**Kick-off: autonomous UV disinfection cart with sensor mast**

A small firm that builds service robots to order wants a cart that disinfects waiting-room seats with ultraviolet light. Clinics buy one or two at a time, often with their own fittings. We plan 50 a year, as a middle-priced product.

The cart follows seat rows by itself, or a walking driver steers it. Staff can prepare it before each run.

- **Load:** 85 kg on a flat deck, including a carton 380 mm wide and 450 mm long put in from above.
- **Travelling size:** at most 680 mm wide, 1,100 mm long and 1,400 mm high. It turns round within a 1.7 m circle and weighs at most 90 kg empty.
- **Lamps:** one on each side, for the clinics' stock 15 W T8 tubes with G13 caps. At work they pass over armrests 620 mm high, with the tube's axis at least 140 mm outside the cart's side.
- **Driving:** at least 3 km/h with a driver, on level indoor floors and short 1:12 ramps, fully loaded. It holds on the ramp without power, and can be pushed by hand when flat. Everything but the running wheels clears the floor by 40 mm.
- **Energy:** 1.5 hours of treatment per charge. Batteries are changed with the deck in place.
- **Sensors:** the buyer's lidar is 106 mm across and 70 mm high, with a 1/4-20 thread and two 4 mm dowels 88.9 mm apart. Its middle stands at least 1.1 m above the floor with a clear view all round. People will grab the mast: allow 150 N at its top.
- **Safety:** driverless, it stops on touching a person before anything hard bears on them. No single fault in the stop circuit may keep drives or lamps on. Rooms are closed and empty during treatment, and the lamps go out if someone comes in.
- **Cleaning:** wiped daily with disinfectant.

The designer's answer:

## What the brief means in numbers

I estimate the cart at 69 kg. Adding up every piece gives up to 78 kg. Weight plates bring either to 87 or 88 kg, so loads use the brief's limit: 90 + 85 = 175 kg.

- Ramp: 175 × 9.81 / 12 = 143 N, plus 2% rolling drag, 34 N: 177 N.
- The weight plates lie behind the axle and load no caster. Of the other 78 + 85 = 163 kg the casters carry about 45%, or half with a carton pushed fully forward: 400 N each. A door sill at 2.5 times that is 1,000 N.
- Mast: 150 N at the lidar's top, 418 mm above the mast's foot, gives 63 N m.

## The choices that shape the cart

| Question | Taken | Loses | Why |
|---|---|---|---|
| Turning | Two driven rear wheels, two front casters | Steered front axle, 35° lock | Its turning centre lies 485 / tan 35° = 693 mm from the middle of the axle, so the bumper's corner sweeps a 2.4 m circle |
| Lamps | Carriages that slide out | Lamps fixed outside | 2 × (302 + 189) = 982 mm wide, against 680 |
| Gearing | Two spur stages | One stage | 17 × 24 = 408 teeth of module 1: larger than the wheel |
| Upper frame | Slotted 30 mm profile | Welded tube | Each clinic's fittings would need new holes |
| Deck support | One post and two rear legs | Four legs | Front legs on the side tubes would block the cover, which slides out forward |
| Mast | Two uprights | One | The camera fits between two, and sideways the foot screws work as a pair |

On its own axle the cart turns within 2 × hypot(290, 667) = 1,455 mm, set by the bumper's corners.

## Pulling 175 kg up a ramp

The tyre is 229 mm across, so 1 m/s is 83 rpm. A 24 V, 120 W motor through 4 × 6 = 24:1 then turns at 2,000 rpm.

| Per drive wheel | Torque |
|---|---|
| Level floor, 34 N × 0.1145 / 2 | 1.9 N m |
| 1:12 ramp, 177 N × 0.1145 / 2 | 10.1 N m |
| Motor and gears, rated / peak | 6.4 / 30 N m |
| Brake, 2 N m × 24 | 48 N m |

The ramp exceeds the rating, so it is for short spells only. A larger motor would serve a few metres a day.

At full brake torque the last mesh carries 48 / 0.051 = 941 N. On a 12 mm face that is about 941 / (12 × 0.30) = 260 MPa of tooth bending, so the gears are case hardened.

The wheel stands 64 mm outside its outer bearing, and the bearings are 46 mm apart. A wheel load of 530 N, weight plates included, therefore puts 530 × 110 / 46 = 1.27 kN on the outer one, a 6004.

A hand lever frees each brake. Its switch also keeps the power module from driving, so nobody drives a cart whose brake is off.

## A chassis for sills, a deck for cartons

The side tubes are 25 × 30 × 3 mm steel. A 1,000 N sill load acts 300 mm ahead of the seat tube's face: 300 N m / 2,180 mm³ = 138 MPa, against a yield of 235. With the caster swung forward after reversing, the lever is 390 mm, but the longer wheelbase cuts the load to 1,000 × 440 / 530 = 830 N: 148 MPa. A 2 mm wall, with 1,600 mm³, would bear 202 MPa, and that margin is thin.

Four steel weight plates, 200 mm square, 15 mm thick and 4.7 kg each, hang under the rear cross tube, for a pull on the mast would tip a lighter cart. They leave the cover's screws and the gearmotors' way down free. A cart that turns out heavier takes fewer plates, on screws 10 mm longer than the stack.

The deck's post is 44 × 3 mm tube in a 50 mm socket. With the carton pushed fully forward, its middle lies about 140 mm ahead of the post: 850 N × 0.14 = 119 N m, or 32 MPa in the post. The rear legs keep the deck from swivelling.

Inverter and switch box sit at the deck's rear. They leave about 517 mm of length, and 426 mm between the lamps.

## Lamps over the seats

Each carriage is two 245 mm arms and a rail. The arms run on 56 mm acetal sliders, so the travel is 245 − 56 = 189 mm. Left and right arms nearly meet at the centre, so a longer guide would cost travel one for one. The short guide racks if one end is pulled: staff must move the rail's middle or both arms. Thumb screws set the position.

## Touch, stop and sight

Driverless speed is held to 0.1 m/s, and in a turn that limit holds for the bumper's corner, which moves up to 727 / 262 = 2.8 times as fast as the wheels. With 50 ms of delay and 2.6 m/s² the cart stops in 5 + 2 = 7 mm. That leaves 9 mm of the safety edge's 16 mm hollow for the edge to switch, where 0.15 m/s would leave 4. Runs take longer. The edge's underside is 45 mm above the floor; at 76 mm it would pass over a flat shoe.

The edge works two relays, and either alone drops contactor, brakes and lamps. The brakes can give 2 × 48 / 0.1145 = 838 N, and 2.6 m/s² takes 175 × 2.6 = 455 N. With a driver the drives slow the cart: 2 × 30 / 0.1145 = 524 N, or 3.0 m/s². Both also need grip: 0.43 and 0.49 of the 1,060 N on the drive wheels at rest. With the loaded cart's centre of mass about 0.5 m up, 2.6 m/s² shifts 455 × 0.5 / 0.44 = 517 N of that to the casters, and the need rises to 455 / 543 = 0.84, so the tyres may slip even on a dry floor. Stopping must be measured on dry and wet floors; if the cart runs too far, the speed limits must fall.

The stop button has two contacts, each in its own relay channel. Either channel alone drops contactor, motor bridges, brakes and lamps. Reset needs a press and a release, so a stuck button starts nothing.

## Power and leads

Two 12 V, 20 Ah lead batteries suit the mass limit and the price. Treatment draws about 8 A: 20 × 0.8 / 8 = 2 hours.

Sensor and joystick leads lie in the profile's slots. Flat looms under the frame rise to the electronics box between the rear legs. The safety edge's lead is clipped to a bumper arm and the tray, clear of the caster's sweep.

## Pieces, materials and processes at 50 a year

| Pieces | Material | Process, and what it asks |
|---|---|---|
| Chassis tubes, post, socket | S235 | Sawn (the nose tube is also bent, the head tubes are turned), drilled in a jig, welded; coating room in bolt holes |
| Side plates | S355, 6.35 mm | Laser-cut, flat |
| Tray, strap, fork halves, gussets, weight plates | S235 | Laser-cut, folded where needed; bends at one thickness inside |
| Gear cases and covers | 6061 | Milled in two set-ups; too few for casting tools |
| Gears, layshaft | 16MnCr5 | Turned, hobbed, hardened, seats ground |
| Wheel shaft, caster stem | 42CrMo4 | Turned; the shaft's keyseats are milled |
| Drive rims | 6061 | Turned, milled, broached |
| Caster hubs, anti-tip wheels | Acetal | Turned |
| Rails, posts, mast, arms | 6063 | Sawn profile; the 6.8 mm core takes an M8 tap |
| Deck sheet | 6061 | Laser-cut, powder coated |
| Mounting plates, electronics box, lamp hoods and backs | 5052 | Laser-cut, folded where needed |
| Lamp trays; switch box | DC01; DX51D | Laser-cut, folded |
| Cover | ABS | Vacuum formed on one tool, routed |
| Fenders, accents, hub caps, cover feet | PA12 | Powder printed, no tools |

Bought: motors, brakes, encoders, bearings, tyres, batteries, power electronics, joystick, sensors, lamp parts, brackets and fasteners.

## Building it and opening it

1. Weld nuts onto the bare sheets, weld the chassis, mask threads and powder coat.
2. Fill the tray; fit bumper, gearmotors, legs and wheels.
3. Lower the finished deck into the socket, bolt it and bracket it to the legs.
4. Fit electronics, posts, mast, controls and lamps.
5. Slide in batteries and cover. Test both stop channels, the reset and the edge. Turn each wheel by hand: the two encoder plugs are alike, and this shows a swap.
6. Weigh the cart, and screw as many weight plates under its rear as keep it within 90 kg.

For a battery change the cover slides out forward and the batteries leave to the right, with at least 5 mm between their terminal boots and the deck. The two motors nearly meet in the middle, so for a repair the wheel comes off and the whole gearmotor drops out downward. On the bench its motor then comes off with the gear case shut.

## Against the brief

| Target | Verdict |
|---|---|
| Follows and disinfects seat rows | Not shown: the row-following program, and the ultraviolet dose on the seats at 0.1 m/s, must be worked out and tested |
| Stock 15 W T8 tubes | Met: holders 438 mm apart, tubes at most 437.4 between cap faces |
| 85 kg, carton 380 × 450 | Carton fits; load to be tested |
| 680 × 1,100 × 1,400 mm | Met: 604 × 984 × 1,273; up to 652 wide while a caster swings out in a turn. Touch edges, 20 mm at the sides and 25 at the ends, make it 644 × 1,034 |
| 1.7 m circle | Met: 1.46 m, and 1.48 with a touch edge on the joystick |
| 90 kg empty | Met without weight plates: at most 78 kg by estimate. 69 kg and four plates make 88, or 78 kg and two make 87; to be weighed with the missing touch edges on |
| Over 620 mm armrests | Lamp met: 692 mm. **Missed** by its supply lead, which loops lower behind it and may brush them: a coiled lead along the rear arm must replace it, with a length and anchors still to be worked out for 189 mm of travel |
| Tube 140 mm outside | Met: 160 mm, and 140 with touch edges on the sides |
| 3 km/h | Met: 3.6 |
| Ramp, loaded | Met for short spells; the brakes hold it |
| Pushed by hand | Brakes release; effort to be tested |
| 40 mm clearance | Met: 45 mm under the safety edge and the anti-tip wheels |
| 1.5 hours | To be tested; about 2 expected from new batteries, and 2 × 0.8 = 1.6 once aged to 80%, so the test must also set when to replace them |
| Battery change, deck in place | Met |
| Lidar at 1.1 m | Met: 1.24 m, nothing above it |
| 150 N on the mast | Tipping not shown: by estimate, 150 × 1.273 = 191 N m stands against 88 × 9.81 × 0.226 = 195, with the casters swung inward after a turn. Without the weight plates it would be 69 × 9.81 × 0.226 = 153, and the empty cart would tip over. A cart of 76 kg has room for only two plates, but these lie 0.275 m from the tipping line: 9.81 × (76 × 0.226 + 9.4 × 0.275) = 194. One lamp drawn out toward the pull takes off about all that is left, so the casters need a shorter trail, which moves that line outward. As the centre of mass is estimated, a pull at the lidar's top must prove it. Pulled backward, the cart still rocks onto its anti-tip wheels. Strength to be worked out and tested: 2.1 kN per foot screw, and 150 × 0.84 = 126 N m at the front posts' brackets |
| Stops before hard contact | To be tested for feet and low things ahead: 7 mm of stopping leaves 9 mm of the hollow for the edge to switch. **Missed elsewhere:** the joystick stands 49 mm ahead of the edge, the extended lamps stand beside it, and nothing guards the cart's sides and rear. All these need pressure-sensitive edges too, on the cart's sides at most 20 mm thick to keep the tubes 140 mm outside, and clear of the batteries' way out. In a turn the casters reach about 30 mm past such edges: smaller ones must swing within them, and be tried on door sills |
| Single stop fault | To be tested; either channel alone is meant to drop drives and lamps, and so is either of the safety edge's two relays. With a single one, a welded contact could keep the lamps on. At a touch the brakes stop the cart, so the 50 ms must cover their closing: to be measured. While the edge is pressed the cart can't back off under power; staff must free the brakes and push it |
| Lamps out when someone enters | **Partly missed:** beside a tube the sensors see nobody lower than 1 m. A fail-safe radio contact on every door must cut the lamps; its receiver's place on the cart and two outputs into the lamps' feed are still to be worked out |
| Daily wiping | To be tested: most outer metal is coated, anodised or zinc-plated, but the profile's open slots are hard to wipe. Strips must close all but the sliders' slots, and one of the two leads that fill the left front post's outer slot must move to another |
| Middle price | Not costed: needs quotes for 50 a year |

The caster bearings fall short: the drives' full push against one caster puts about 2.6 kN on its lower bearing, which bears 2.85 kN. With a sill's 1,000 N at the same time it is (524 × 137 + 1,000 × 45) / 35 = 3.3 kN, so the two bearings must stand further apart.

Open points, not yet in the model that follows:

- Holding up release: touch edges for joystick, lamps, sides and rear, door contacts, lamp leads, the casters' swing, trail and bearings.
- Can follow: slot strips.

design.py (build123d, millimetres) builds the pieces and their assembly, and ends with product, the parts list, where each made piece names the folder of its shop programs. Its other words: bodies: what moves as one, the first standing still; joins: how the copies of a body hold; joints: a tree, each at 0 in the pose drawn; stops: copies that meet at the end of a range; couples: gears, screws, belts and cables; followers: pushed along until they touch; rolls: how it runs on the floor; cables: drawn only; order: each copy with the way it comes from, and how far; show: about six seconds of the product at work; along: threaded on before the wire is fixed; bends: pressed aside as the other moves; carries: the load of its use; yearly: how many are made in a year; spec: the ratings, loads, sizes and flows of such a product; drives: what moves each axis; tools: tool points with their payload. Part 1 of 4:

FILE: design.py
"""Autonomous disinfection cart: a rear-drive base under a slotted aluminium deck, two sliding UV lamps and a sensor mast.
+x is the cart's left, -y its front. A side is +1 (left) or -1 (right); U is a distance from the centre plane."""
from collections import defaultdict
from functools import cache
from math import acos, atan2, cos, degrees, hypot, radians, sin, sqrt, tan

from build123d import *


# ---- Stock sheet
THIN, LIGHT, SKIN, GAUGE, SHEET, PLATE, HEAVY = 0.91, 1.21, 1.52, 1.9, 3.04, 4.76, 6.35
CLEAR = {3: 3.4, 4: 4.5, 5: 5.5, 6: 6.6, 8: 9}
COUNTERBORE = {6: 11, 8: 15}
PITCH = {2: 0.4, 3: 0.5, 4: 0.7, 5: 0.8, 6: 1, 8: 1.25, 10: 1.5, 12: 1.75}
WELD_NUT, PILOT_H = {5: (7, 10, 4), 6: (8, 11, 5)}, 0.7  # DIN 929: pilot, flats, height
NUT_HOLE = {d: pilot + 0.2 for d, (pilot, _, _) in WELD_NUT.items()}
STANDOFF, WASHER = {3: 4.2, 4: 7.1}, 1.6
SUNK_HEAD = 17.92  # ISO 10642 M8
LEAD_IN, BOLT_FIT, PLUG_GRIP, GROMMET_LIP = 0.5, 8.2, 0.09, 1.5
SHROUD, SOCKET_FLOOR = 8, 2  # of a socket for a keyed plug
COATED_FIT, PANEL_HOLE, KEY_HOLE = 8.5, 12.4, 11  # for an M8 bolt, an M12 bush, and an M5 head to pass

# ---- Slotted profile, 30 series: 8 mm slot for M6 slot nuts
BAR, SLOT, LIP, SLOT_ROOM, SLOT_DEPTH, CORE_BORE, CORNER_BORE, BAR_R = 30, 8.2, 2.2, 16.5, 9, 6.8, 4.2, 2
CORNER_AT, CAP, ARM_CAP, CORNER_CAP, CORE_THREAD = 11.4, 3, 6, 12, 22
HALF = BAR / 2
CORE_SEAT = HALF - SLOT_DEPTH
NUT_L, TAB_SPAN = 15, 21
BRACKET_T, BRACKET_W, BIG_BRACKET, BIG_HOLES = 4, 28, 60, (22, 47)

# ---- Deck and upper frame
DECK_W, DECK_L, DECK_Z, DECK_H = 600, 760, 405, 60
RAIL_TOP, RAIL_MID = DECK_Z + DECK_H, DECK_Z + DECK_H / 2
DECK_T, DECK_LAP = 2.66, 11
DECK_TOP = RAIL_TOP + DECK_T
SIDE_U, END_Y = DECK_W / 2 - HALF, DECK_L / 2 - HALF
SHEET_SCREWS = [(s * SIDE_U, y) for s in (1, -1) for y in (HALF * 2 - END_Y, 10, 355)]
SHEET_BOLTS = [(s * 75, HALF * 2 - END_Y) for s in (1, -1)]
POST_U, POST_Y, FRONT_POST_L, REAR_POST_L = 245, DECK_L / 2 + HALF, 420, 430
TOP_Z = DECK_Z + FRONT_POST_L + BAR
MAST_U, MAST_L, CROSSPIECE_Z = 60, 345, 1063
MAST_TOP = TOP_Z + MAST_L
KNOB_Z = 474
LIDAR_D, LIDAR_H, LIDAR_Y, LIDAR_DOWELS = 106, 70, -462, [(44.45, 0), (-44.45, 0)]
LIDAR_PLATE_FRONT = -525
MAST_HOLES = [(s * u, y) for s in (1, -1) for u, y in ((MAST_U, -POST_Y - BAR), (MAST_U - BAR, -POST_Y))]
STICK_Y, STICK_PIVOT, STICK_TILT, JOYSTICK_SCREWS = -524, 52, 18, [(0, -5), (0, 35)]
BUTTON_AT, BUTTON_SCREWS, PLUG_X = (169, -444), [(0, 18), (0, -18)], 62
STOP_X, STOP_BOX, STOP_SCREWS, STOP_PLATE_X = 131, (50, 48, 44), [(-18, 15), (18, -15)], 90
INVERTER, INVERTER_Y, INVERTER_SCREWS = (140, 172, 43), 280, [(x, y) for x in (-55, 55) for y in (-60, 55)]
SWITCH_BOX, SWITCH_BOX_Y, SWITCH_BOX_POST_L, SWITCH_BOX_POSTS = (174, 205, 62), 290, 60, [(0, -60), (0, 55)]
TOGGLE_AT = (-70, -60)
LAMP_LEADS_Y, LAMP_LEADS_DROP = 80, 48  # the leads leave by the box's sides, ahead of the rear posts
WIRE_WAY, EARTH_AT = (0, 20), (0, 85)

# ---- Lamp carriages
ARM_IN, ARM_L, ARM_Z, LAMP_RAIL_U = 15, 245, 765, 235
SLIDER_L, SLIDER_PAD, SLIDER_PLAY, SLIDER_H, THUMB_SCREW_L = 56, 1, 0.5, 7.5, 16
SLIDER_NECK = SLIDER_PAD + LIP + 2 * SLIDER_PLAY
ARM_GAP, TOP_GAP = SLIDER_PAD + SLIDER_PLAY, SLIDER_NECK - LIP  # from an arm to its post, and to its top guide
ARM_Y, SLIDER_THREADS = END_Y - ARM_GAP, [(-HALF, 0), (HALF, 0)]
LAMP_L, LAMP_H, LAMP_FACE_U, LAMP_POST_L, LAMP_SCREW_Y = 470, 52, 247, 30, 200
LAMP_Z = ARM_Z - HALF - LIGHT - LAMP_H / 2
TUBE_D, TUBE_L, TUBE_OUT, TUBE_PINS, HOLDER_T = 26, 437, 26, 12.7, 12  # T8 tube with G13 caps
HOLDER_GAP = 438  # IEC 60081 allows a 15 W tube 437.4 between its cap faces
HOLDER_Y, HOLDER_PEG, BALLAST_SCREW = HOLDER_GAP / 2 + HOLDER_T / 2, 9, 65
LAMP_INLET, LAMP_EARTH = (13, 16), 140  # below the middle and behind the floor; along the tray
LAMP_SWITCH_AT, LAMP_SWITCH_DEPTH = 73, 8  # along the tray's underside, and into the tray
HOOD = [(218, 0), (268, 0), (289, -7), (302, -21)]

# ---- Wheels
AXLE_Y, TYRE_D, TYRE_W, WHEEL_U, RIM_D, SPOKES = 150, 229, 66, 262, 170, 5
AXLE_Z, TREAD_NOTCHES = TYRE_D / 2, 36
TYRE_STRETCH, TYRE_RAMP, TYRE_RIB = 0.97, 6, 2  # a tyre's free bore as a share of its bed, its lead-in, and the rib that keeps it on
CASTER_U, CASTER_Y, TRAIL, CASTER_D, CASTER_W, CASTER_RIM = 220, -335, 45, 170, 44, 122
CROWN_L, CROWN_RING, SPACER_L, STEM_HEAD = 56, (15.2, 20, 3), 12, (26, 3)
FORK_IN = 3 * SPACER_L + 2 * 7
HEAD_D, HEAD_Z, HEAD_L, STEM_SPAN = 38, 181, 52, 26
CROWN_TOP = HEAD_Z + 1 - CROWN_RING[2]
CROWN_Z = CROWN_TOP - PLATE
TIP_Y, TIP_Z, TIP_D, TIP_W = 385, 78, 65, 20

# ---- Chassis
TUBE_W, TUBE_H, TUBE_WALL, SIDE_WALL, TUBE_R, FRAME_Z, FRAME_IN = 25, 30, 2, 3, 3, 203, 200
FRAME_TOP, FRAME_LOW = FRAME_Z + TUBE_H / 2, FRAME_Z - TUBE_H / 2
FRAME_U, FRAME_START, FRAME_END, PLATE_U = FRAME_IN + TUBE_W / 2, CASTER_Y + 6, 262, FRAME_IN - HEAVY
FRONT_CROSS_Y, REAR_CROSS_Y, RIB_SCREW_U, FENDER_SCREWS_Y = -272.5, 245, 115, (112, 195)
NOSE_D, NOSE_U, NOSE_Y, NOSE_BEND, NOSE_SCREW_U, NOSE_BOSS = 25, 172, -387, 60, 62, 10
BOSS_HOLE = NOSE_BOSS + 0.2
SEAT_Y, SEAT_TUBE_W, SOCKET_D, SOCKET_WALL, SOCKET_TOP, SEAT_BOLT_Z = 35, 50, 50, 2.5, 325, 308
SEAT_POST_D, SEAT_POST_WALL, SEAT_POST_FOOT, GUSSET = 44, 3, 235, (62, 68)
ADAPTER, BEARER_GAP, ADAPTER_SCREW_U = (180, 240), 210, 70
JUNCTION, JUNCTION_AT, JUNCTION_SCREWS = (36, 36, 90), (46, -27), [(-10, 0), (10, 0)]
JUNCTION_DROPS, BUS_LEAD_X = (22, 72), 50  # of its two sockets
LEG_U, LEG_FOOT, LEG_SCREWS_Z, STRAP_Z = PLATE_U - HALF, 125, (165, 238), (150, 252)
TRAY_W, TRAY_FRONT, TRAY_REAR, TRAY_Z = 191, FRONT_CROSS_Y - TUBE_W / 2, 15, 68
TRAY_FLOOR, TRAY_IN, TRAY_SILL = TRAY_Z + GAUGE, TRAY_W / 2 - GAUGE, 156
BATTERY, BATTERY_TOLERANCE = (181, 77, 167), 2  # 12 V 20 Ah block, sold to so much either way in each size
BATTERY_ROOM, BATTERY_TOP = BATTERY[1] + BATTERY_TOLERANCE + 3, TRAY_FLOOR + BATTERY[2]  # from the middle of the pair to the cross tube and to the partition
LINER, SIDE_LINER_T, END_LINER_T = (140, 20), 4, 6  # soft foam, of which the largest batteries leave half
KERB_H = 30
# The strap's sponge pads (45 kPa at 25%) are squeezed by 3 to 7 of their 20 mm, and so press on any battery with 100 to 200 N
BATTERY_STRAP_W, STRAP_FOOT, STRAP_PAD, PAD_SQUEEZE = 50, 20, (50, 66, 20), BATTERY_TOLERANCE + 3
BATTERY_Y, STRAP_SCREW_Y = FRONT_CROSS_Y + TUBE_W / 2 + BATTERY_ROOM, TUBE_W / 2 + BATTERY_ROOM
MODULE, MODULE_Y, MODULE_SCREW_U, MOTOR_LEAD_U, MOTOR_LEAD_Z = (150, 60, 36), -20, 58, 62, 165
# Sockets of the power module: width, height and place
MODULE_SOCKETS = {"left": (24, 16, (MOTOR_LEAD_U, 6)), "right": (24, 16, (-MOTOR_LEAD_U, 6)), "bus": (14, 12, (34, 6)),
                  "battery": (26, 12, (60, -22)), "control": (16, 12, (34, -22)), "feed": (12, 10, (-67, -22))}
FUSE_AT, FUSE_L, CONTACTOR_AT, CONTACTOR_SCREW, CONTACTOR_H = (-82, 140), 26, (24, -72), 22, 36
BREAKER, BREAKER_Z, BREAKER_SCREW, BREAKER_EAR = (28, 44, 24), 365, 29, 3  # its rocker stays inside the rear posts
TIE_U, TIE_LIFT, HUMP_Y = 108, 10, -200
SEAT_TIES, REAR_TIES = (75, 114, -114), (141, 88)
# Weight plates under the rear cross tube: side, thickness and number; their screws; and the bosses that hold them clear of the looms
WEIGHT, WEIGHT_U, WEIGHT_BOSS = (200, 15, 4), 50, (14, 52)
BUMPER_L, BUMPER_T, BUMPER_Y, BUMPER_Z = 580, 20, -482, 60
# The power module holds the computer's demand to so many mm/s. In 50 ms of delay and at 2.6 m/s2 the loaded cart then stops in 7 mm, within the edge's hollow.
# In a turn the limit holds for the bumper's corner.
DRIVERLESS_SPEED = 100
# The same module holds the joystick's demand to 3.6 km/h, for its driver walks; the cart then stops in 0.24 m.
HAND_SPEED = 1000
EDGE_T, EDGE_HOLLOW, EDGE_SEAM, EDGE_RAIL = 25, 16, 1, (536, 7, 1.5)  # the rail's length, depth and wall
# The edge's lead leaves the bumper between the arms. Clips on the right arm and on the tray keep it out of the caster's circle
EDGE_LEAD_X, ARM_CLIP_Y, TRAY_CLIP_X, CLIP_LIFT = -38, -384, -80, 5
BUMPER_FOOT, FOOT_Z, FOOT_SCREWS = (180, 86), 88, [(x, z) for x in (-34, 34) for z in (-3, 31)]
FRONT_PLATE_W, FRONT_PLATE_SCREW_Y, FRONT_PLATE_LIFT = 216, -453, 10
FRONT_PLATE_TOP = FRAME_Z + NOSE_D / 2 + FRONT_PLATE_LIFT + GAUGE
FRONT_PLATE = [(-375, FRONT_PLATE_TOP), (-405, FRONT_PLATE_TOP), (-490, BUMPER_Z + TUBE_H / 2), (-440, BUMPER_Z + TUBE_H / 2)]

# ---- Cover: rows of y, half width at the rim, height of the shoulder, half width and height of the crown (inside faces)
COVER_WALL, COVER_RIM, COVER_NOSE, COVER_TAIL = 2.6, 230, -368, 264
COVER_ROWS = [(-380, 139, 250, 100, 283), (-300, 159, 253, 104, 287), (-220, 176, 255, 106, 290), (-140, 190, 256, 105, 291), (-60, 204, 254, 98, 289),
              (20, 226, 247, 86, 281), (100, 201, 240, 72, 262), (180, 198, 237, 62, 248), (280, 194, 236, 60, 243)]
GROOVE_U, GROOVE_Z, GROOVE_END = 43, 271, (-70, 293)
COVER_NOTCH = [(55, 110, 62.5, 27), (110, 200, 186, 12)]  # width, length, middle and corner: for the seat post, then for levers and leads
ACCENT_PLAN, ACCENT_LOW, ACCENT_T = [(79, -380), (140, -380), (140, -345), (116, -165), (111, -165), (79, -350)], 256, 1.6
RIB_T, RIB_FOOT, RIB_BAR = 16, 44, (FRAME_TOP + 14, FRAME_TOP + 22)
# Fender: rows of angle from the front, outer radius, outer edge and depth of the lip
FENDER_AXIS, FENDER_IN, FENDER_WALL = (143, 110), 203, 3
FENDER_ROWS = [(36, 151, 288, 18), (60, 151, 293, 24), (85, 149, 294, 23), (110, 147, 293, 19), (133, 146, 290, 14)]

# ---- Gearmotor, 24:1 in two spur stages. Its z points outward from the joint of case and cover
GEAR_MODULE, PINION_TEETH, LAY_GEAR_TEETH, OUTPUT_TEETH, BACKLASH = 1, 17, 68, 102, 0.08
MOTOR_OFFSET = 65
FIRST_CENTRES, SECOND_CENTRES = (GEAR_MODULE * (PINION_TEETH + z) / 2 for z in (LAY_GEAR_TEETH, OUTPUT_TEETH))
LAY_X = (SECOND_CENTRES**2 - FIRST_CENTRES**2 + MOTOR_OFFSET**2) / (2 * MOTOR_OFFSET)
LAY_Y = sqrt(SECOND_CENTRES**2 - LAY_X**2)
CASE_DEPTH, ROOM_DEPTH, GEAR_COVER_T, BOSS_D, BOSS_TOP, SEAL_SEAT = 38, 27, 11, 52, 31, (32, 7)
SPLIT_U = PLATE_U - GEAR_COVER_T
LOBE_ROOM, LOBE_WALL = (54, 36, 37), 10  # output, motor and layshaft lobes
MOUNT_SCREWS = [(x, y) for x in (-36, 36) for y in (-18, 18)]
MOTOR_D, MOTOR_L, MOTOR_PILOT, MOTOR_PCD, TAIL_PCD, ENCODER_L, BRAKE_L = 70, 96, 22, 82, 56, 16, 26
MOTOR_FLANGE, MOTOR_THREAD, TERMINAL_BOX = (92, 6), 13, (28, 26)
CASE_THREAD, DOWEL_D, DOWEL_DEPTH, DOWEL_PILOT, PRY_NOTCH, COVER_HEADS, COVER_DISH = 12, 4, 7, (3.8, 8), (16, 1.5), (7.5, 4.5), (60, 1.5)
DISH_RIBS, DISH_DEPTH, DISH_POCKET = 5, 3, [(10, -5, 3.5), (23, -14, 3.5), (23, 14, 3.5), (10, 5, 3.5)]
LEVER_THROW, LEVER_TIP, LEVER_Z, LEVER_W = 12, (32, 164), -21, 10
LEVER_SWITCH, SWITCH_AT, SWITCH_HOLES, PLUNGER_Y, PLUNGER_TRAVEL = (10, 20, 6), (-11.5, 47), [(-13.5, 42), (-13.5, 52)], 44, 1  # across and along the lever
BEARINGS = {"608": (8, 22, 7), "6000": (10, 26, 8), "6001": (12, 28, 8), "6002": (15, 32, 9), "6004": (20, 42, 12)}
MAIN_BEARING_Z, SHOULDER_Z, HUB_L, SEAT_D, PRESS = 9, 42, 42, 17, 0.02
SLIP, END_FLOAT = 0.01, 0.3  # the outer rings slide in H7 seats, so that closing the case puts no load on the balls
SUPPORT_RING = (17.1, 24, 1.5)  # DIN 988 S, between the shaft's shoulder and the soft hub
HUB_Z = SHOULDER_Z + SUPPORT_RING[2]
CIRCLIP = (16.2, 1.1, 1)  # DIN 471 for a 17 shaft: groove, its width, and the ring's thickness
KEYS = {"lay": (4, 8, 12), "gear": (5, 16, SEAT_D), "wheel": (5, 28, SEAT_D)}  # DIN 6885 A: width, length, shaft
KEY_Z = {"lay": -21.5, "gear": -12, "wheel": HUB_Z + 20}
CROSS_PIN_D, CROSS_PIN_Z = 3, -30.5
WHEEL_TURN = {1: 62, -1: 80}
RIM_FACE, RIM_WEB, RIM_BACK, WINDOW_DEPTH, NUT_ROOM = 65, 60, 8, 9, 36
CAP_GROOVE = (0.7, 52, 54.5)  # depth, and from where to where
RIM_POCKET = (56, 156, 47)  # hub, inside of the band, floor

# ---- Electronics box under the rear of the deck
BOX_W, BOX_H, BOX_D, BOX_Z = 2 * (LEG_U - HALF), 120, 50, 312
BOX_SCREWS_V, BOX_STANDOFF_L, BOX_POSTS = (-38, 38), 25, [(x, v) for x in (-152, 152) for v in (-48, 48)]
BOARD, BOARD_T, BOARD_AT, BOARD_LIFT = (124, 100), 1.6, (-82, 0), 8
BOARD_HOLES = [(x, y) for x in (-57, 8, 57) for y in (-45, 0, 45) if x > 0 or y]
BOARD_SOCKETS = {"contactor": (-4.75, 19), "supply": (-6, 5), "control": (-6, -10), "left encoder": (-6, -20), "right encoder": (-6, -30), "edge": (-6, -40),
                 "start": (16, 35), "stop": (28, 35), "inverter": (42, 35), "computer": (57, -12), "converter": (54, -34)}
COMPUTER, COMPUTER_AT, COMPUTER_HOLES, PORT_DEPTH = (84, 84, 34), (102, 0), [(x, y) for x in (-24, 24) for y in (-47, 47)], 12
CONVERTER, CONVERTER_AT, CONVERTER_HOLES = (56, 34, 14), (20, BOARD_SOCKETS["converter"][1]), [(-34, 0), (34, 0)]
CONVERTER_SOCKETS = [(-18, 0), (-2, 0)]
# The computer's ports: width, height and place. They face the 80 mm that lie free between it and the board
PORTS = {"lidar": (12, 8, 30), "camera": (13, 6, 12), "board": (10, 6, BOARD_SOCKETS["computer"][1]), "supply": (8, 7, CONVERTER_AT[1])}
# Leads lie so far from the box's floor, and come in by notches that are open to the lid, so that no plug has to pass a hole
LEAD_DEPTH, NOTCH_W, NOTCH_FLOOR, BOX_NOTCHES = 35, 40, 27, [(-130, -1), (BOARD_AT[0] + BOARD_SOCKETS["stop"][0], 1), (5, 1)]


# ======== Features
def polar(r, angle, centre=(0, 0)):
    return centre[0] + r * cos(radians(angle)), centre[1] + r * sin(radians(angle))


def rod(d, z0, z1, at=((0, 0),), plane=Plane.XY, mode=Mode.ADD):
    with BuildSketch(plane.offset(z0)) as circles:
        with Locations(*at):
            Circle(d / 2)
    extrude(circles.sketch, z1 - z0, dir=plane.z_dir, mode=mode)


def holes(d, z0, z1, at=((0, 0),), plane=Plane.XY):
    rod(d, z0, z1, at, plane, Mode.SUBTRACT)


def tapped(d, mouth, depth, at, plane=Plane.XY):
    """Blind tapped holes, drilled three pitches deeper than the thread; depth is signed."""
    holes(d, mouth, mouth + depth, at, plane)
    holes(d - PITCH[d], mouth, mouth + depth + 3 * PITCH[d] * depth / abs(depth), at, plane)


def seat(d, mouth, depth, at=((0, 0),)):
    """Bores with a lead-in chamfer; depth is signed."""
    holes(d, mouth, mouth + depth, at)
    with Locations(*[Location((x, y, mouth), (180 * (depth < 0), 0, 0)) for x, y in at]):
        Cone(d / 2 + LEAD_IN, d / 2, LEAD_IN, align=(Align.CENTER, Align.CENTER, Align.MIN), mode=Mode.SUBTRACT)


def pad(w, h, z0, z1, at=((0, 0),), r=0, plane=Plane.XY, mode=Mode.ADD):
    with BuildSketch(plane.offset(z0)) as outline:
        with Locations(*at):
            RectangleRounded(w, h, r) if r else Rectangle(w, h)
    extrude(outline.sketch, z1 - z0, dir=plane.z_dir, mode=mode)


def pocket(w, h, z0, z1, at=((0, 0),), r=0, plane=Plane.XY):
    pad(w, h, z0, z1, at, r, plane, Mode.SUBTRACT)


def hexagon(flats, z0, z1, plane=Plane.XY, mode=Mode.ADD):
    with BuildSketch(plane.offset(z0)) as outline:
        RegularPolygon(flats / 2, 6, major_radius=False)
    extrude(outline.sketch, z1 - z0, dir=plane.z_dir, mode=mode)


def rounded(corners, plane=Plane.XY):
    """A sketch through corners (x, y) or (x, y, radius)."""
    with BuildSketch(plane) as outline:
        with BuildLine():
            Polyline(*[c[:2] for c in corners], close=True)
        make_face()
        for x, y, r in (c for c in corners if len(c) == 3):
            fillet(outline.vertices().sort_by_distance((x, y, 0))[0], r)
    return outline.sketch


def prism(corners, z0, z1, plane=Plane.XY, mode=Mode.ADD):
    extrude(rounded(corners, plane.offset(z0)), z1 - z0, dir=plane.z_dir, mode=mode)


def chamfered(profile):
    """A turned profile of (r, z) or (r, z, chamfer) as plain corners."""
    out = []
    for before, corner, after in zip(profile[-1:] + profile[:-1], profile, profile[1:] + profile[:1]):
        if len(corner) == 2:
            out.append(corner)
            continue
        r, z, c = corner
        for toward in (before, after):
            share = c / hypot(toward[0] - r, toward[1] - z)
            out.append((r + (toward[0] - r) * share, z + (toward[1] - z) * share))
    return out


def spin(profile, mode=Mode.ADD):
    revolve(rounded(chamfered(profile), Plane.XZ), Axis.Z, mode=mode)


def turned(profile):
    with BuildPart() as part:
        spin(profile)
    return part.part


def sleeve(bore, outside, length, edge=0.3):
    return [(bore / 2, 0, edge), (outside / 2, 0, edge), (outside / 2, length, edge), (bore / 2, length, edge)]


def shifted(path, by):
    """An open path of straight legs, moved to its left."""
    normals = [Vector(a[1] - b[1], b[0] - a[0]).normalized() for a, b in zip(path, path[1:])]
    moves = [(m + n) * (by / (1 + m.dot(n))) for m, n in zip(normals[:1] + normals, normals + normals[-1:])]
    return [(p[0] + v.X, p[1] + v.Y) for p, v in zip(path, moves)]


def bent(path, t):
    """Corners of a strip that lies left of the path, bent to an inside radius of one thickness."""
    left = [(b[0] - a[0]) * (c[1] - b[1]) > (b[1] - a[1]) * (c[0] - b[0]) for a, b, c in zip(path, path[1:], path[2:])]
    sides = [[line[0], *[(*p, 2 * t if turn == outer else t) for p, turn in zip(line[1:], left)], line[-1]] for line, outer in ((path, True), (shifted(path, t), False))]
    return sides[0] + sides[1][::-1]


def folded_box(w, h, depth, t):
    """A floor on z = 0 with four walls folded up; the corners are open and relieved."""
    ease = 2.5 * t
    for plane, span, run in ((Plane.XZ, w, h), (Plane.YZ, h, w)):
        prism(bent([(-span / 2, depth), (-span / 2, 0), (span / 2, 0), (span / 2, depth)], t), -run / 2 + ease, run / 2 - ease, plane)


def eased(rows, count):
    """Rows at even steps of their first value, on curves that pass through the given rows and never overshoot them."""
    rates = [[(v - u) / (b[0] - a[0]) for u, v in zip(a, b)] for a, b in zip(rows, rows[1:])]
    slopes = [rates[0], *([2 * p * q / (p + q) if p * q > 0 else 0 for p, q in zip(a, b)] for a, b in zip(rates, rates[1:])), rates[-1]]
    out = []
    for i in range(count):
        at = rows[0][0] + (rows[-1][0] - rows[0][0]) * i / (count - 1)
        k = max(j for j in range(len(rows) - 1) if rows[j][0] <= at)
        h = rows[k + 1][0] - rows[k][0]
        t = (at - rows[k][0]) / h
        out.append([(1 + 2 * t) * (1 - t) ** 2 * a + t * (1 - t) ** 2 * h * p + t * t * (3 - 2 * t) * b + t * t * (t - 1) * h * q for a, b, p, q in zip(rows[k], rows[k + 1], slopes[k], slopes[k + 1])])
    return out


REAR = Plane(origin=(0, 0, 0), x_dir=(1, 0, 0), z_dir=(0, -1, 0))  # x and z as they are; its depth is -y
UPPER = Plane(origin=(0, 0, 0), x_dir=(1, 0, 0), z_dir=(0, 1, 0))  # x and -z; its depth is y


def moved(spots, by):
    return [(x + by[0], y + by[1]) for x, y in spots]


def sockets(w, h, z, spots, plane=Plane.XY):
    """Shrouds on a face at z, each with a key in one corner."""
    pad(w, h, z, z + SHROUD, spots, 1, plane)
    pocket(w - 3, h - 3, z + SOCKET_FLOOR, z + SHROUD, spots, plane=plane)
    pad(2, 2, z, z + SHROUD, moved(spots, (w / 2 - 2, h / 2 - 2)), plane=plane)


def seam(w, h, r, z, at=((0, 0),), plane=Plane.XY):
    """The joint of a housing's two shells, round an outline."""
    with BuildSketch(plane.offset(z)) as joint:
        with Locations(*at):
            RectangleRounded(w + 2, h + 2, r + 1)
            RectangleRounded(w - 1, h - 1, r - 0.5, mode=Mode.SUBTRACT)
    extrude(joint.sketch, 0.6, dir=plane.z_dir, mode=Mode.SUBTRACT)


# ======== Slotted profile and its fittings
@cache
def profile_section(cells):
    """30 x 30, or 30 x 60 with two cells along y."""
    centres = [(0, BAR * (k - (cells - 1) / 2)) for k in range(cells)]
    half_slot = [(HALF + 1, SLOT / 2), (HALF - LIP, SLOT / 2), (HALF - LIP, SLOT_ROOM / 2), (HALF - 4.5, SLOT_ROOM / 2), (HALF - SLOT_DEPTH, 3.75)]
    slot = rounded(half_slot + [(x, -y) for x, y in half_slot[::-1]])
    slots = [Location(c, a) for c in centres for a in (0, 180)] + [Location(centres[-1], 90), Location(centres[0], 270)]
    with BuildSketch() as section:
        RectangleRounded(BAR, BAR * cells, BAR_R)
        with Locations(*slots):
            add(slot, mode=Mode.SUBTRACT)
        with Locations(*centres):
            Circle(CORE_BORE / 2, mode=Mode.SUBTRACT)
        with GridLocations(2 * CORNER_AT, 2 * CORNER_AT + BAR * (cells - 1), 2, 2):
            Circle(CORNER_BORE / 2, mode=Mode.SUBTRACT)
        if cells == 2:
            half_room = [(3.75, -9), (12.8, -1), (12.8, 1), (3.75, 9)]
            Polygon(*half_room, *[(-x, y) for x, y in half_room[::-1]], align=None, mode=Mode.SUBTRACT)
    return section.sketch


def profile(length, cells=1):
    section = profile_section(cells)
    with BuildPart() as bar:
        extrude(section, length)
    return bar.part


LENGTH = {"Side rail": DECK_L - 2 * CAP, "Cross rail": DECK_W - 2 * BAR, "Front post": FRONT_POST_L, "Rear post": REAR_POST_L, "Top rail": 2 * POST_U + BAR,
          "Mast upright": MAST_L, "Crosspiece": 2 * MAST_U - BAR, "Arm": ARM_L, "Lamp rail": 2 * ARM_Y - BAR, "Leg": DECK_Z - LEG_FOOT}


def make_side_rail():
    return profile(LENGTH["Side rail"], 2)


def make_cross_rail():
    return profile(LENGTH["Cross rail"], 2)


def make_front_post():
    return profile(LENGTH["Front post"])


def make_rear_post():
    return profile(LENGTH["Rear post"])


def drilled_profile(length, d, spots):
    """Counterbored through its -y slot, so that the heads bear on the core."""
    section, centres = profile_section(1), [(0, length / 2 + z) for z in spots]
    with BuildPart() as bar:
        extrude(section, length)
        holes(CLEAR[d], -HALF, HALF, centres, REAR)
        holes(COUNTERBORE[d], CORE_SEAT, HALF, centres, REAR)
    return bar.part


def tapped_profile(length, ends):
    """The core is tapped M8 at its start (0) or its end (1)."""
    section = profile_section(1)
    with BuildPart() as bar:
        extrude(section, length)
        for end in ends:
            holes(8, end * length, abs(end * length - CORE_THREAD))
    return bar.part


def make_top_rail():
    return drilled_profile(LENGTH["Top rail"], 8, (-MAST_U, MAST_U))  # for the mast's screws


def make_mast_upright():
    return tapped_profile(LENGTH["Mast upright"], (0,))


def make_crosspiece():
    return drilled_profile(LENGTH["Crosspiece"], 6, (0,))  # for the camera's screw


def make_arm():
    return tapped_profile(LENGTH["Arm"], (0, 1))


def make_lamp_rail():
    return profile(LENGTH["Lamp rail"])


def make_leg():
    return profile(LENGTH["Leg"])


def make_end_cap(cells=1):
    with BuildPart() as cap:
        pad(BAR, BAR * cells, 0, CAP, r=BAR_R)
        chamfer(cap.edges().group_by(Axis.Z)[-1], 0.8)
        rod(CORE_BORE + PLUG_GRIP, -7, 0, [(0, BAR * (k - (cells - 1) / 2)) for k in range(cells)])
    return cap.part


def make_corner_cap():
    """Rounds off a front corner of the deck; +x is outward."""
    with BuildPart() as cap:
        prism([(-HALF, 0), (HALF, 0), (HALF, CORNER_CAP, CORNER_CAP - 1), (-HALF, CORNER_CAP, 3)], -BAR, BAR, REAR)
        rod(CORE_BORE + PLUG_GRIP, -7, 0, [(0, -HALF), (0, HALF)])
    return cap.part


def make_arm_cap():
    """Screwed on, for it stops the slide."""
    with BuildPart() as cap:
        pad(BAR, BAR, 0, ARM_CAP, r=BAR_R)
        chamfer(cap.edges().group_by(Axis.Z)[-1], 0.8)
        spin([(0, 0), (CLEAR[8] / 2, 0), (CLEAR[8] / 2, ARM_CAP - (SUNK_HEAD - CLEAR[8]) / 2), (SUNK_HEAD / 2, ARM_CAP), (0, ARM_CAP)], Mode.SUBTRACT)
    return cap.part


def make_slot_nut():
    """Lies along x under a slot whose face is z = 0. Its sprung ball bears on the slot's floor and keeps it where it is set."""
    half, ball = [(3.9, -0.6), (3.9, -LIP), (7.5, -LIP), (7.5, -4.6), (5, -7.2)], 1.9
    with BuildPart() as nut:
        prism(half + [(-y, z) for y, z in half[::-1]], -NUT_L / 2, NUT_L / 2, Plane.YZ)
        holes(6, -8, 0)
        with Locations((5.3, 0, ball - SLOT_DEPTH)):
            Sphere(ball)
    return nut.part


def make_slider():
    """Acetal guide for the 8 mm slot, with two brass threads. Its pad lies under a bracket at z = 0, and +x is outward"""
    half = [(10, 0), (10, -SLIDER_PAD), (SLOT / 2 - 0.15, -SLIDER_PAD), (SLOT / 2 - 0.15, -SLIDER_NECK), (6, -SLIDER_NECK), (6, -SLIDER_H)]
    with BuildPart() as slider:
        prism(half + [(-y, z) for y, z in half[::-1]], BAR - SLIDER_L, BAR, Plane.YZ)
        holes(6, -SLIDER_H, 0, SLIDER_THREADS)
    return slider.part


def make_thumb_screw(d, length):
    with BuildPart() as screw:
        spin([(0, -length), (d / 2, -length, 0.1 * d), (d / 2, 0), (d, 0), (d, 2), (8, 2, 0.5), (8, 8, 0.8), (0, 8)])
        holes(1.6, 2, 8, [polar(8.2, 30 * k) for k in range(12)])
    return screw.part


def make_bracket(cells=1, leg=BAR, spots=(HALF, HALF), tabs=None, slotted=0):
    """Die-cast corner bracket: one leg along x, one along z, a web at each side. Tabs at that angle set it square on a slot and flank its nut."""
    width = BRACKET_W + BAR * (cells - 1)
    rows = [BAR * (k - (cells - 1) / 2) for k in range(cells)]
    with BuildPart() as bracket:
        prism([(0, 0), (leg, 0), (leg, BRACKET_T), (BRACKET_T, leg), (0, leg)], -width / 2, width / 2, Plane.XZ)
        pocket(leg, width - 5, BRACKET_T, leg, [(BRACKET_T + leg / 2, 0)], 2)
        holes(CLEAR[6], 0, BRACKET_T, [(spots[0], y) for y in rows])
        holes(CLEAR[6], 0, BRACKET_T, [(y, spots[1]) for y in rows], Plane.YZ)
        if slotted:
            pocket(CLEAR[6] + slotted, CLEAR[6], 0, BRACKET_T, [(spots[0], 0)], 3)
        tab = (TAB_SPAN - NUT_L) / 2 - 0.4
        for y in rows if tabs is not None else ():
            pad(tab, SLOT - 0.4, -2, 0, [(way * (TAB_SPAN - tab) / 2, 0) for way in (1, -1)], plane=Plane((HALF, y, 0), polar(1, tabs)))
    return bracket.part


def make_strap_knob():
    return turned([(0, -8), (3, -8, 0.5), (3, 0), (5.5, 0), (5.5, 2), (3.5, 4), (3.5, 9), (7, 11), (7, 17, 1.5), (0, 17)])


# ======== Standard parts
def make_socket_screw(d, length):
    head, key = {2: (3.8, 1.5), 3: (5.5, 2.5), 4: (7, 3), 5: (8.5, 4), 6: (10, 5), 6.35: (9.5, 4.76), 8: (13, 6)}[d]
    with BuildPart() as screw:
        spin([(0, -length), (d / 2, -length, 0.1 * d), (d / 2, 0), (head / 2, 0), (head / 2, d, 0.1 * d), (0, d)])
        hexagon(key, 0.45 * d, d, mode=Mode.SUBTRACT)
    return screw.part


def make_button_screw(d, length):
    head, key = {3: (5.7, 2), 4: (7.6, 2.5), 5: (9.5, 3), 6: (10.5, 4), 8: (14, 5)}[d]
    high = 0.55 * d
    with BuildPart() as screw:
        spin([(0, -length), (d / 2, -length, 0.1 * d), (d / 2, 0), (head / 2, 0), (head / 2, 0.15 * high), (0.45 * head, 0.4 * high), (0.6 * key, high), (0, high)])
        hexagon(key, 0.4 * high, high, mode=Mode.SUBTRACT)
    return screw.part


def make_cap_screw():
    with BuildPart() as screw:
        spin([(0, -20), (4, -20, 0.8), (4, 4 - SUNK_HEAD / 2), (SUNK_HEAD / 2, 0), (0, 0)])
        hexagon(5, -3, 0, mode=Mode.SUBTRACT)
    return screw.part


def make_spring_pin():
    with BuildPart() as pin:
        spin(sleeve(1.8, CROSS_PIN_D, 14, 0.2))
        pocket(1, 0.3, 0, 14, [(1.2, 0)])
    return pin.part


def make_circlip():
    groove, _, t = CIRCLIP
    with BuildPart() as clip:
        rod(groove + 3.6, 0, t, [(-0.5, 0)])
        pad(3.8, 8, 0, t, [(groove / 2 + 1.5, 0)], 1.5)
        holes(groove, 0, t)
        pocket(8, 1.5, 0, t, [(groove / 2, 0)])
        holes(1.7, 0, t, [(groove / 2 + 1.7, way * 2.4) for way in (1, -1)])
    return clip.part


def make_gland():
    with BuildPart() as gland:
        spin([(0, -8), (6, -8), (6, 5.5), (8.35, 5.5), (8.35, 16), (6, 22), (0, 22)])
        hexagon(15, 0, 3.5)
        holes(6, -8, 22)
    return gland.part


def make_cable_tie():
    """A tie round a flat bundle, on a self-adhesive foot."""
    with BuildPart() as tie:
        pad(28, 16, 0, TIE_LIFT - 3.2, r=2)
        pad(32, 9.4, -2.4, 2.4, [(0, TIE_LIFT)], 4, REAR)
        pocket(29, 6.4, -2.4, 2.4, [(0, TIE_LIFT)], 3, REAR)
    return tie.part


def make_lead_clip():
    """A loop for one lead along y, on a self-adhesive foot."""
    with BuildPart() as clip:
        pad(14, 14, 0, 1.5, r=2)
        rod(8, -3, 3, [(0, CLIP_LIFT)], REAR)
        holes(4.4, -3, 3, [(0, CLIP_LIFT)], REAR)
    return clip.part


NUTS = {4: (7, 3.2, 5), 6: (10, 5.2, 7), 8: (13, 6.8, 9.2), 12: (18, 10.8, 14.4)}


def make_locknut(d):
    flats, body, high = NUTS[d]
    with BuildPart() as nut:
        hexagon(flats, 0, body)
        spin([(0, body), (0.47 * flats, body), (0.4 * flats, high), (0, high)])
        holes(d, 0, high)
    return nut.part


def make_ring(bore, outside, length):
    with BuildPart() as ring:
        rod(outside, 0, length)
        holes(bore, 0, length)
    return ring.part


def make_bearing_ring(size, outer):
    bore, outside, width = BEARINGS[size]
    race = bore + 0.32 * (outside - bore)
    return turned(sleeve(race + 0.6, outside, width) if outer else sleeve(bore, race, width))


def make_weld_nut(d):
    """Unplated. It stands on z = 0, and its pilot finds the sheet's hole."""
    pilot, flats, high = WELD_NUT[d]
    with BuildPart() as nut:
        hexagon(flats, 0, high)
        rod(pilot, -PILOT_H, 0)
        holes(d, -PILOT_H, high)
    return nut.part


def make_insert():
    return turned([(2.5, -8), (3, -8), (3, 0), (2.5, 0)])


def make_dowel():
    return turned([(0, 0), (2, 0, 0.4), (2, 12, 0.4), (0, 12)])


def make_pillar(d, length, stud):
    """Hexagon spacer with a stud below and a tapped hole above."""
    with BuildPart() as pillar:
        hexagon(d + 3, 0, length)
        rod(d, -stud, 0)
        holes(d, length - 10, length)
    return pillar.part


def make_tray_grommet():
    """A strip stuck onto the tray's sill, whose top is z = 0"""
    with BuildPart() as strip:
        pad(2 * TRAY_IN - 2, GAUGE + 2 * GROMMET_LIP, -6, GROMMET_LIP)
        pocket(2 * TRAY_IN, GAUGE, -6, 0)
    return strip.part


def make_box_grommet():
    """Slides into a notch of a wall on z = 0, from +y. It is slit, to go round leads that have their plugs, and the lid keeps it in"""
    depth, middle = BOX_D - NOTCH_FLOOR, (BOX_D + NOTCH_FLOOR) / 2
    with BuildPart() as grommet:
        pad(NOTCH_W, depth, 0, SKIN, [(0, middle)])
        for z in (-GROMMET_LIP, SKIN):
            pad(NOTCH_W + 4, depth + 2, z, z + GROMMET_LIP, [(0, middle - 1)], 1)
        pocket(NOTCH_W - 6, 6, -GROMMET_LIP, SKIN + GROMMET_LIP, [(0, LEAD_DEPTH)], 2.5)
        pocket(0.5, depth, -GROMMET_LIP, SKIN + GROMMET_LIP, [(0, LEAD_DEPTH + depth / 2)])
    return grommet.part


def make_blind_grommet():
    r = PANEL_HOLE / 2
    return turned([(0, -1.5), (r + 1, -1.5, 0.5), (r + 1, 0), (r, 0), (r, THIN), (r + 1, THIN), (r + 1, THIN + 1.5, 0.5), (r - 2, THIN + 1.5), (r - 2, 0), (0, 0)])


def make_tube_plug(w, wall=TUBE_WALL):
    with BuildPart() as plug:
        pad(w, TUBE_H, 0, 2, r=TUBE_R)
        chamfer(plug.edges().group_by(Axis.Z)[-1], 1)
        pad(w - 2 * wall + PLUG_GRIP, TUBE_H - 2 * wall + PLUG_GRIP, -10, 0, r=TUBE_R - wall)
        pocket(w - 8, TUBE_H - 8, -10, 0, r=1)
    return plug.part


def make_key(name):
    """Lies along z with its floor on x = 0."""
    w, length, _ = KEYS[name]
    with BuildPart() as key:
        with BuildSketch(Plane.YZ):
            SlotOverall(length, w, rotation=90)
        extrude(amount=w)
    return key.part


# ======== Chassis
def box_tube(w, z0, z1, wall=TUBE_WALL):
    """Steel tube along z, w wide in x and TUBE_H high in y."""
    pad(w, TUBE_H, z0, z1, r=TUBE_R)
    pocket(w - 2 * wall, TUBE_H - 2 * wall, z0, z1, r=TUBE_R - wall)


def through_tube(d, spots):
    holes(d, -TUBE_H, TUBE_H, spots, REAR)


def screw_seats(spots):
    """An M5 screw bears on the upper wall; its head passes the lower one."""
    through_tube(CLEAR[5], spots)
    holes(KEY_HOLE, 0, TUBE_H, spots, REAR)


def make_side_tube(side):
    """z is the cart's y; the front end is coped to the head tube."""
    with BuildPart() as tube:
        box_tube(TUBE_W, FRAME_START, FRAME_END, SIDE_WALL)
        through_tube(HEAD_D, [(side * (FRAME_U - CASTER_U), CASTER_Y)])
        screw_seats([(0, y) for y in FENDER_SCREWS_Y])
    return tube.part


def make_front_cross_tube():
    with BuildPart() as tube:
        box_tube(TUBE_W, -FRAME_IN, FRAME_IN)
        screw_seats([(0, -RIB_SCREW_U), (0, RIB_SCREW_U)])
        through_tube(BOSS_HOLE, [(0, 0)])  # for the battery strap's boss
    return tube.part


def make_rear_cross_tube():
    with BuildPart() as tube:
        box_tube(TUBE_W, -PLATE_U, PLATE_U)
        through_tube(WEIGHT_BOSS[0] + 0.2, [(0, -WEIGHT_U), (0, WEIGHT_U)])
        screw_seats([(0, -RIB_SCREW_U), (0, RIB_SCREW_U)])
    return tube.part


def make_seat_tube():
    with BuildPart() as tube:
        box_tube(SEAT_TUBE_W, -FRAME_IN, FRAME_IN)
        through_tube(CLEAR[5], [(0, 0)])  # vent and drain
    return tube.part


def make_nose_tube():
    with BuildPart() as tube:
        with BuildLine() as path:
            FilletPolyline((-NOSE_U, TRAY_FRONT), (-NOSE_U, NOSE_Y), (NOSE_U, NOSE_Y), (NOSE_U, TRAY_FRONT), radius=NOSE_BEND)
        with BuildSketch(Plane((-NOSE_U, TRAY_FRONT, 0), z_dir=(0, -1, 0))):
            Circle(NOSE_D / 2)
            Circle(NOSE_D / 2 - TUBE_WALL, mode=Mode.SUBTRACT)
        sweep(path=path.line)
        holes(BOSS_HOLE, -NOSE_D, NOSE_D, [(-NOSE_SCREW_U, NOSE_Y), (NOSE_SCREW_U, NOSE_Y)])
    return tube.part


STEM_D, STEM_SEAT_R, STEM_BEARING = BEARINGS["6002"][0], (BEARINGS["6002"][1] - PRESS) / 2, BEARINGS["6002"][2]
LOW_SEAT, HIGH_SEAT = 1 + STEM_BEARING, 1 + STEM_BEARING + STEM_SPAN
HEAD_TUBE = [(STEM_SEAT_R, 0, 0.8), (HEAD_D / 2, 0, 0.5), (HEAD_D / 2, HEAD_L, 0.5), (STEM_SEAT_R, HEAD_L, 0.8), (STEM_SEAT_R, HIGH_SEAT), (14, HIGH_SEAT), (14, LOW_SEAT), (STEM_SEAT_R, LOW_SEAT)]


def make_head_tube():
    return turned(HEAD_TUBE)


def make_side_plate():
    """x is the cart's y and y its z. The gearmotor's boss rises into the slot."""
    slot, front, top, low = BOSS_D / 2 + 0.3, AXLE_Y - 46, FRAME_TOP + 4, AXLE_Z - 34
    with BuildPart() as plate:
        prism([(front, top, 3), (front, low, 8), (AXLE_Y + 50, low, 8), (AXLE_Y + 85, 150, 30), (300, 135, 40), (TIP_Y - 10, TIP_Z - 20, 18), (TIP_Y + 26, TIP_Z - 4, 18),
               (END_Y + HALF, 150, 20), (END_Y - 5, 195, 10), (FRAME_END + 10, top, 10)], 0, HEAVY)
        holes(2 * slot, 0, HEAVY, [(AXLE_Y, AXLE_Z)])
        pocket(2 * slot, 80, 0, HEAVY, [(AXLE_Y, AXLE_Z - 40)])
        holes(CLEAR[6], 0, HEAVY, [(AXLE_Y + x, AXLE_Z + y) for x, y in MOUNT_SCREWS])
        holes(COATED_FIT, 0, HEAVY, [(TIP_Y, TIP_Z)])
    return plate.part


def make_leg_strap():
    with BuildPart() as strap:
        pad(BAR, STRAP_Z[1] - STRAP_Z[0], 0, PLATE, [(0, sum(STRAP_Z) / 2)], 2)
        holes(CLEAR[6], 0, PLATE, [(0, z) for z in LEG_SCREWS_Z])
    return strap.part


TRAY_Y, TRAY_L = (TRAY_FRONT + TRAY_REAR) / 2, TRAY_REAR - TRAY_FRONT
MODULE_SCREWS, CONTACTOR_SCREWS = ([(-u, 0), (u, 0)] for u in (MODULE_SCREW_U, CONTACTOR_SCREW))
PARTITION_H, STRAP_H = FRAME_TOP - TRAY_FLOOR, BATTERY_TOP + STRAP_PAD[2] - PAD_SQUEEZE - FRAME_TOP


def make_battery_tray():
    """Floor, front wall and a low rear sill, which the leads pass over. Centred on its floor's underside."""
    nest = TUBE_R - sqrt(TUBE_R**2 - (TUBE_R - GAUGE) ** 2)  # the wall rises into the cross tube's round corner
    path = [(-TRAY_L / 2, FRAME_LOW + nest - TRAY_Z), (-TRAY_L / 2, 0), (TRAY_L / 2, 0), (TRAY_L / 2, TRAY_SILL - TRAY_Z)]
    with BuildPart() as tray:
        prism(bent(path, GAUGE), -TRAY_IN, TRAY_IN, Plane.YZ)
        holes(NUT_HOLE[6], 0, GAUGE, moved(FOOT_SCREWS, (0, FOOT_Z - TRAY_Z)), REAR.offset(TRAY_L / 2 - GAUGE))
        holes(CLEAR[4], 0, GAUGE, moved(CONTACTOR_SCREWS, (CONTACTOR_AT[0], CONTACTOR_AT[1] - TRAY_Y)))
        holes(CLEAR[5], 0, GAUGE, moved(MODULE_SCREWS, (0, MODULE_Y - TRAY_Y)))
    return tray.part


def make_tray_side():
    """x is the cart's y and y its z. Welded to the tray and under two cross tubes, it takes the bumper's thrust into the frame."""
    tail = SEAT_Y + SEAT_TUBE_W / 2 - TUBE_R
    with BuildPart() as side:
        prism([(TRAY_FRONT, FRAME_LOW), (TRAY_FRONT, TRAY_Z, 2 * GAUGE), (TRAY_REAR, TRAY_Z, 2 * GAUGE), (TRAY_REAR, TRAY_SILL, 3), (tail, FRAME_LOW - 10, 3), (tail, FRAME_LOW)], 0, GAUGE)
        holes(PANEL_HOLE, 0, GAUGE, [FUSE_AT])
    return side.part


def make_tray_partition():
    """Stands behind the batteries, with y up; its flange takes the strap"""
    with BuildPart() as partition:
        prism(bent([(0, 0), (PARTITION_H, 0), (PARTITION_H, TUBE_W)], GAUGE), -TRAY_IN, TRAY_IN, Plane.YZ)
        pocket(130, 90, 0, GAUGE, [(0, PARTITION_H / 2)], 12)
        holes(NUT_HOLE[5], PARTITION_H - GAUGE, PARTITION_H, [(0, -TUBE_W / 2)], UPPER)
    return partition.part

def make_tray_kerb():
    """Stands across the tray's floor, with y up, and keeps the front battery's foot from sliding forward"""
    with BuildPart() as kerb:
        pad(2 * TRAY_IN, KERB_H, 0, GAUGE, [(0, KERB_H / 2)])
    return kerb.part


def make_battery_strap():
    """A hat over both batteries, held by two thumb screws from above"""
    toe = BATTERY_ROOM + SHEET + STRAP_FOOT
    path = [(-toe, 0), (-BATTERY_ROOM, 0), (-BATTERY_ROOM, STRAP_H), (BATTERY_ROOM, STRAP_H), (BATTERY_ROOM, 0), (toe, 0)]
    with BuildPart() as strap:
        prism(bent(path, SHEET), -BATTERY_STRAP_W / 2, BATTERY_STRAP_W / 2, Plane.YZ)
        holes(CLEAR[6], 0, SHEET, [(0, -STRAP_SCREW_Y), (0, STRAP_SCREW_Y)])
    return strap.part


def make_battery_pad():
    with BuildPart() as sponge:
        pad(*STRAP_PAD[:2], 0, STRAP_PAD[2], r=3)
    return sponge.part


def make_tray_liner(t):
    with BuildPart() as foam:
        pad(*LINER, 0, t)
    return foam.part


def round_tube(d, wall, z0, z1):
    with BuildPart() as tube:
        rod(d, z0, z1)
        holes(d - 2 * wall, z0, z1)
        holes(COATED_FIT, -d, d, [(0, 0)], Plane.YZ)
    return tube.part


SOCKET_ENDS, SEAT_POST_ENDS = (FRAME_TOP - SEAT_BOLT_Z, SOCKET_TOP - SEAT_BOLT_Z), (SEAT_POST_FOOT - SEAT_BOLT_Z, DECK_Z - PLATE - SEAT_BOLT_Z)


def make_seat_socket():
    """The origin is on the cross bolt."""
    return round_tube(SOCKET_D, SOCKET_WALL, *SOCKET_ENDS)


def make_seat_post():
    return round_tube(SEAT_POST_D, SEAT_POST_WALL, *SEAT_POST_ENDS)


ADAPTER_SCREWS = [(x * ADAPTER_SCREW_U, y * BEARER_GAP / 2) for x in (1, -1) for y in (1, -1)]


def make_adapter_plate():
    with BuildPart() as plate:
        pad(*ADAPTER, 0, PLATE, r=10)
        holes(CLEAR[6], 0, PLATE, ADAPTER_SCREWS)
        holes(CLEAR[4] + 0.5, 0, PLATE, [(JUNCTION_AT[0] + x, JUNCTION_AT[1] + y) for x, y in JUNCTION_SCREWS])
        holes(20, 0, PLATE)
    return plate.part


def make_gusset():
    with BuildPart() as gusset:
        prism([(6, 0), (GUSSET[0], 0), (GUSSET[0], -8), (8, -GUSSET[1]), (0, -GUSSET[1]), (0, -6)], 0, PLATE)
    return gusset.part


def make_weight_plate():
    side, t, _ = WEIGHT
    with BuildPart() as plate:
        pad(side, side, 0, t, r=10)
        holes(CLEAR[8], 0, t, [(-WEIGHT_U, 0), (WEIGHT_U, 0)])
    return plate.part


# ======== Bumper and front plate
ARM_FRONT, ARM_BACK, EDGE_OUTLET = BUMPER_Y + BUMPER_T / 2, TRAY_FRONT - PLATE, [(0, EDGE_LEAD_X)]


def make_bumper_tube():
    with BuildPart() as tube:
        box_tube(BUMPER_T, -BUMPER_L / 2, BUMPER_L / 2)
        holes(KEY_HOLE, -BUMPER_T, BUMPER_T, EDGE_OUTLET, Plane.YZ)  # for the edge's lead and its plug
    return tube.part


def make_bumper_arm():
    with BuildPart() as tube:
        box_tube(BUMPER_T, ARM_FRONT, ARM_BACK)
        screw_seats([(0, FRONT_PLATE_SCREW_Y)])
    return tube.part


def make_bumper_foot():
    with BuildPart() as foot:
        pad(*BUMPER_FOOT, 0, PLATE, r=5)
        holes(CLEAR[6], 0, PLATE, FOOT_SCREWS)
    return foot.part


def make_safety_edge():
    """Hollow rubber profile with moulded ends; +x is forward. Its lead leaves through a sleeve in the bumper tube."""
    (length, depth, wall), half = EDGE_RAIL, TUBE_H / 2
    outline = lambda inset: [(0, inset - half), (EDGE_T - inset, inset - half, 10 - inset), (EDGE_T - inset, half - inset, 10 - inset), (0, half - inset)]
    with BuildPart() as edge:
        prism(outline(0), -length / 2, length / 2)
        for way in (1, -1):
            prism(outline(EDGE_SEAM / 2), way * length / 2, way * (length / 2 + EDGE_SEAM))
            prism(outline(0), way * (length / 2 + EDGE_SEAM), way * BUMPER_L / 2)
        pocket(2 * depth, TUBE_H, -length / 2, length / 2)
        pad(depth - wall, TUBE_H - 2 * wall, -length / 2, length / 2, [((depth + wall) / 2, 0)])
        pocket(EDGE_HOLLOW, TUBE_H - 5, 4 - BUMPER_L / 2, BUMPER_L / 2 - 4, [(depth + EDGE_HOLLOW / 2, 0)], 7.5)
        rod(KEY_HOLE - 0.5, -BUMPER_T - 2, wall, EDGE_OUTLET, Plane.YZ)
    return edge.part


def make_edge_rail():
    length, depth, wall = EDGE_RAIL
    with BuildPart() as rail:
        pad(depth, TUBE_H, -length / 2, length / 2, [(depth / 2, 0)])
        pocket(depth, TUBE_H - 2 * wall, -length / 2, length / 2, [(depth / 2 + wall, 0)])
        holes(KEY_HOLE, 0, wall, EDGE_OUTLET, Plane.YZ)
    return rail.part


def make_front_plate():
    with BuildPart() as plate:
        prism(bent(FRONT_PLATE, GAUGE), -FRONT_PLATE_W / 2, FRONT_PLATE_W / 2, Plane.YZ)
        holes(CLEAR[5], FRONT_PLATE_TOP - GAUGE, FRONT_PLATE_TOP, [(s * NOSE_SCREW_U, NOSE_Y) for s in (1, -1)])
        holes(NUT_HOLE[5], FRONT_PLATE[-1][1], FRONT_PLATE[-1][1] + GAUGE, [(s * NOSE_SCREW_U, FRONT_PLATE_SCREW_Y) for s in (1, -1)])
    return plate.part


# ======== Cover and fenders, drawn where they stand
@cache
def cover_hull(grow):
    """All that lies under the cover's inside face, grown by so much."""
    low, high, bow, lean = COVER_RIM - 15, COVER_RIM + 80, 900, tan(radians(13))
    sections = []
    for y, rim, shoulder, crown, top in eased(COVER_ROWS, 23):
        path = shifted([(-rim - 3, low - 5), (5 - rim, shoulder), (-crown, top), (crown, top), (rim - 5, shoulder), (rim + 3, low - 5)], grow)
        radii = [r + grow for r in (12, 50, 50, 12)]
        sections.append(rounded([(path[0][0], low - 5), *[(*p, r) for p, r in zip(path[1:], radii)], (path[-1][0], low - 5)], REAR.offset(-y)))
    with BuildPart() as hull:
        loft(sections)
        reach = bow + grow * hypot(1, lean)
        for centre in (COVER_NOSE + bow, COVER_TAIL - bow):
            with Locations((0, centre, low)):
                Cone(reach + (COVER_RIM - low) * lean, reach - (high - COVER_RIM) * lean, high - low, align=(Align.CENTER, Align.CENTER, Align.MIN), mode=Mode.INTERSECT)
        fillet([e for f in hull.faces().filter_by(GeomType.CONE) for e in f.edges() if e.bounding_box().max.Z > low + 1], 3 + grow)
    return hull.part


@cache
def cover_body(grow):
    """The hull with its two grooves, which run out toward the seat post."""
    hull = cover_hull(grow)
    rise = Vector(0, GROOVE_END[0] - COVER_NOSE, GROOVE_END[1] - GROOVE_Z).normalized()
    vee = shifted([(-45, 30), (0, -1), (45, 30)], grow)
    with BuildPart() as body:
        add(hull)
        for s in (1, -1):
            prism([vee[0], (*vee[1], 8 - grow), vee[2]], -20, 400, Plane((s * GROOVE_U, COVER_NOSE, GROOVE_Z - COVER_WALL), (-1, 0, 0), rise), Mode.SUBTRACT)
    return body.part


def make_cover():
    """Notched to its tail, so that it slides off forward under the deck."""
    outside, inside = cover_body(COVER_WALL), cover_body(0)
    with BuildPart() as cover:
        add(outside)
        split(bisect_by=Plane.XY.offset(COVER_RIM))
        add(inside, mode=Mode.SUBTRACT)
        for w, length, y, r in COVER_NOTCH:
            pocket(w, length, COVER_RIM, 320, [(0, y)], r)
    return cover.part


def make_accent(side):
    outside, inside = cover_hull(COVER_WALL + 0.1 + ACCENT_T), cover_hull(COVER_WALL + 0.1)
    with BuildPart() as accent:
        prism(ACCENT_PLAN, ACCENT_LOW, 320)
        add(outside, mode=Mode.INTERSECT)
        add(inside, mode=Mode.SUBTRACT)
        if side < 0:
            mirror(about=Plane.YZ, mode=Mode.REPLACE)
    return accent.part
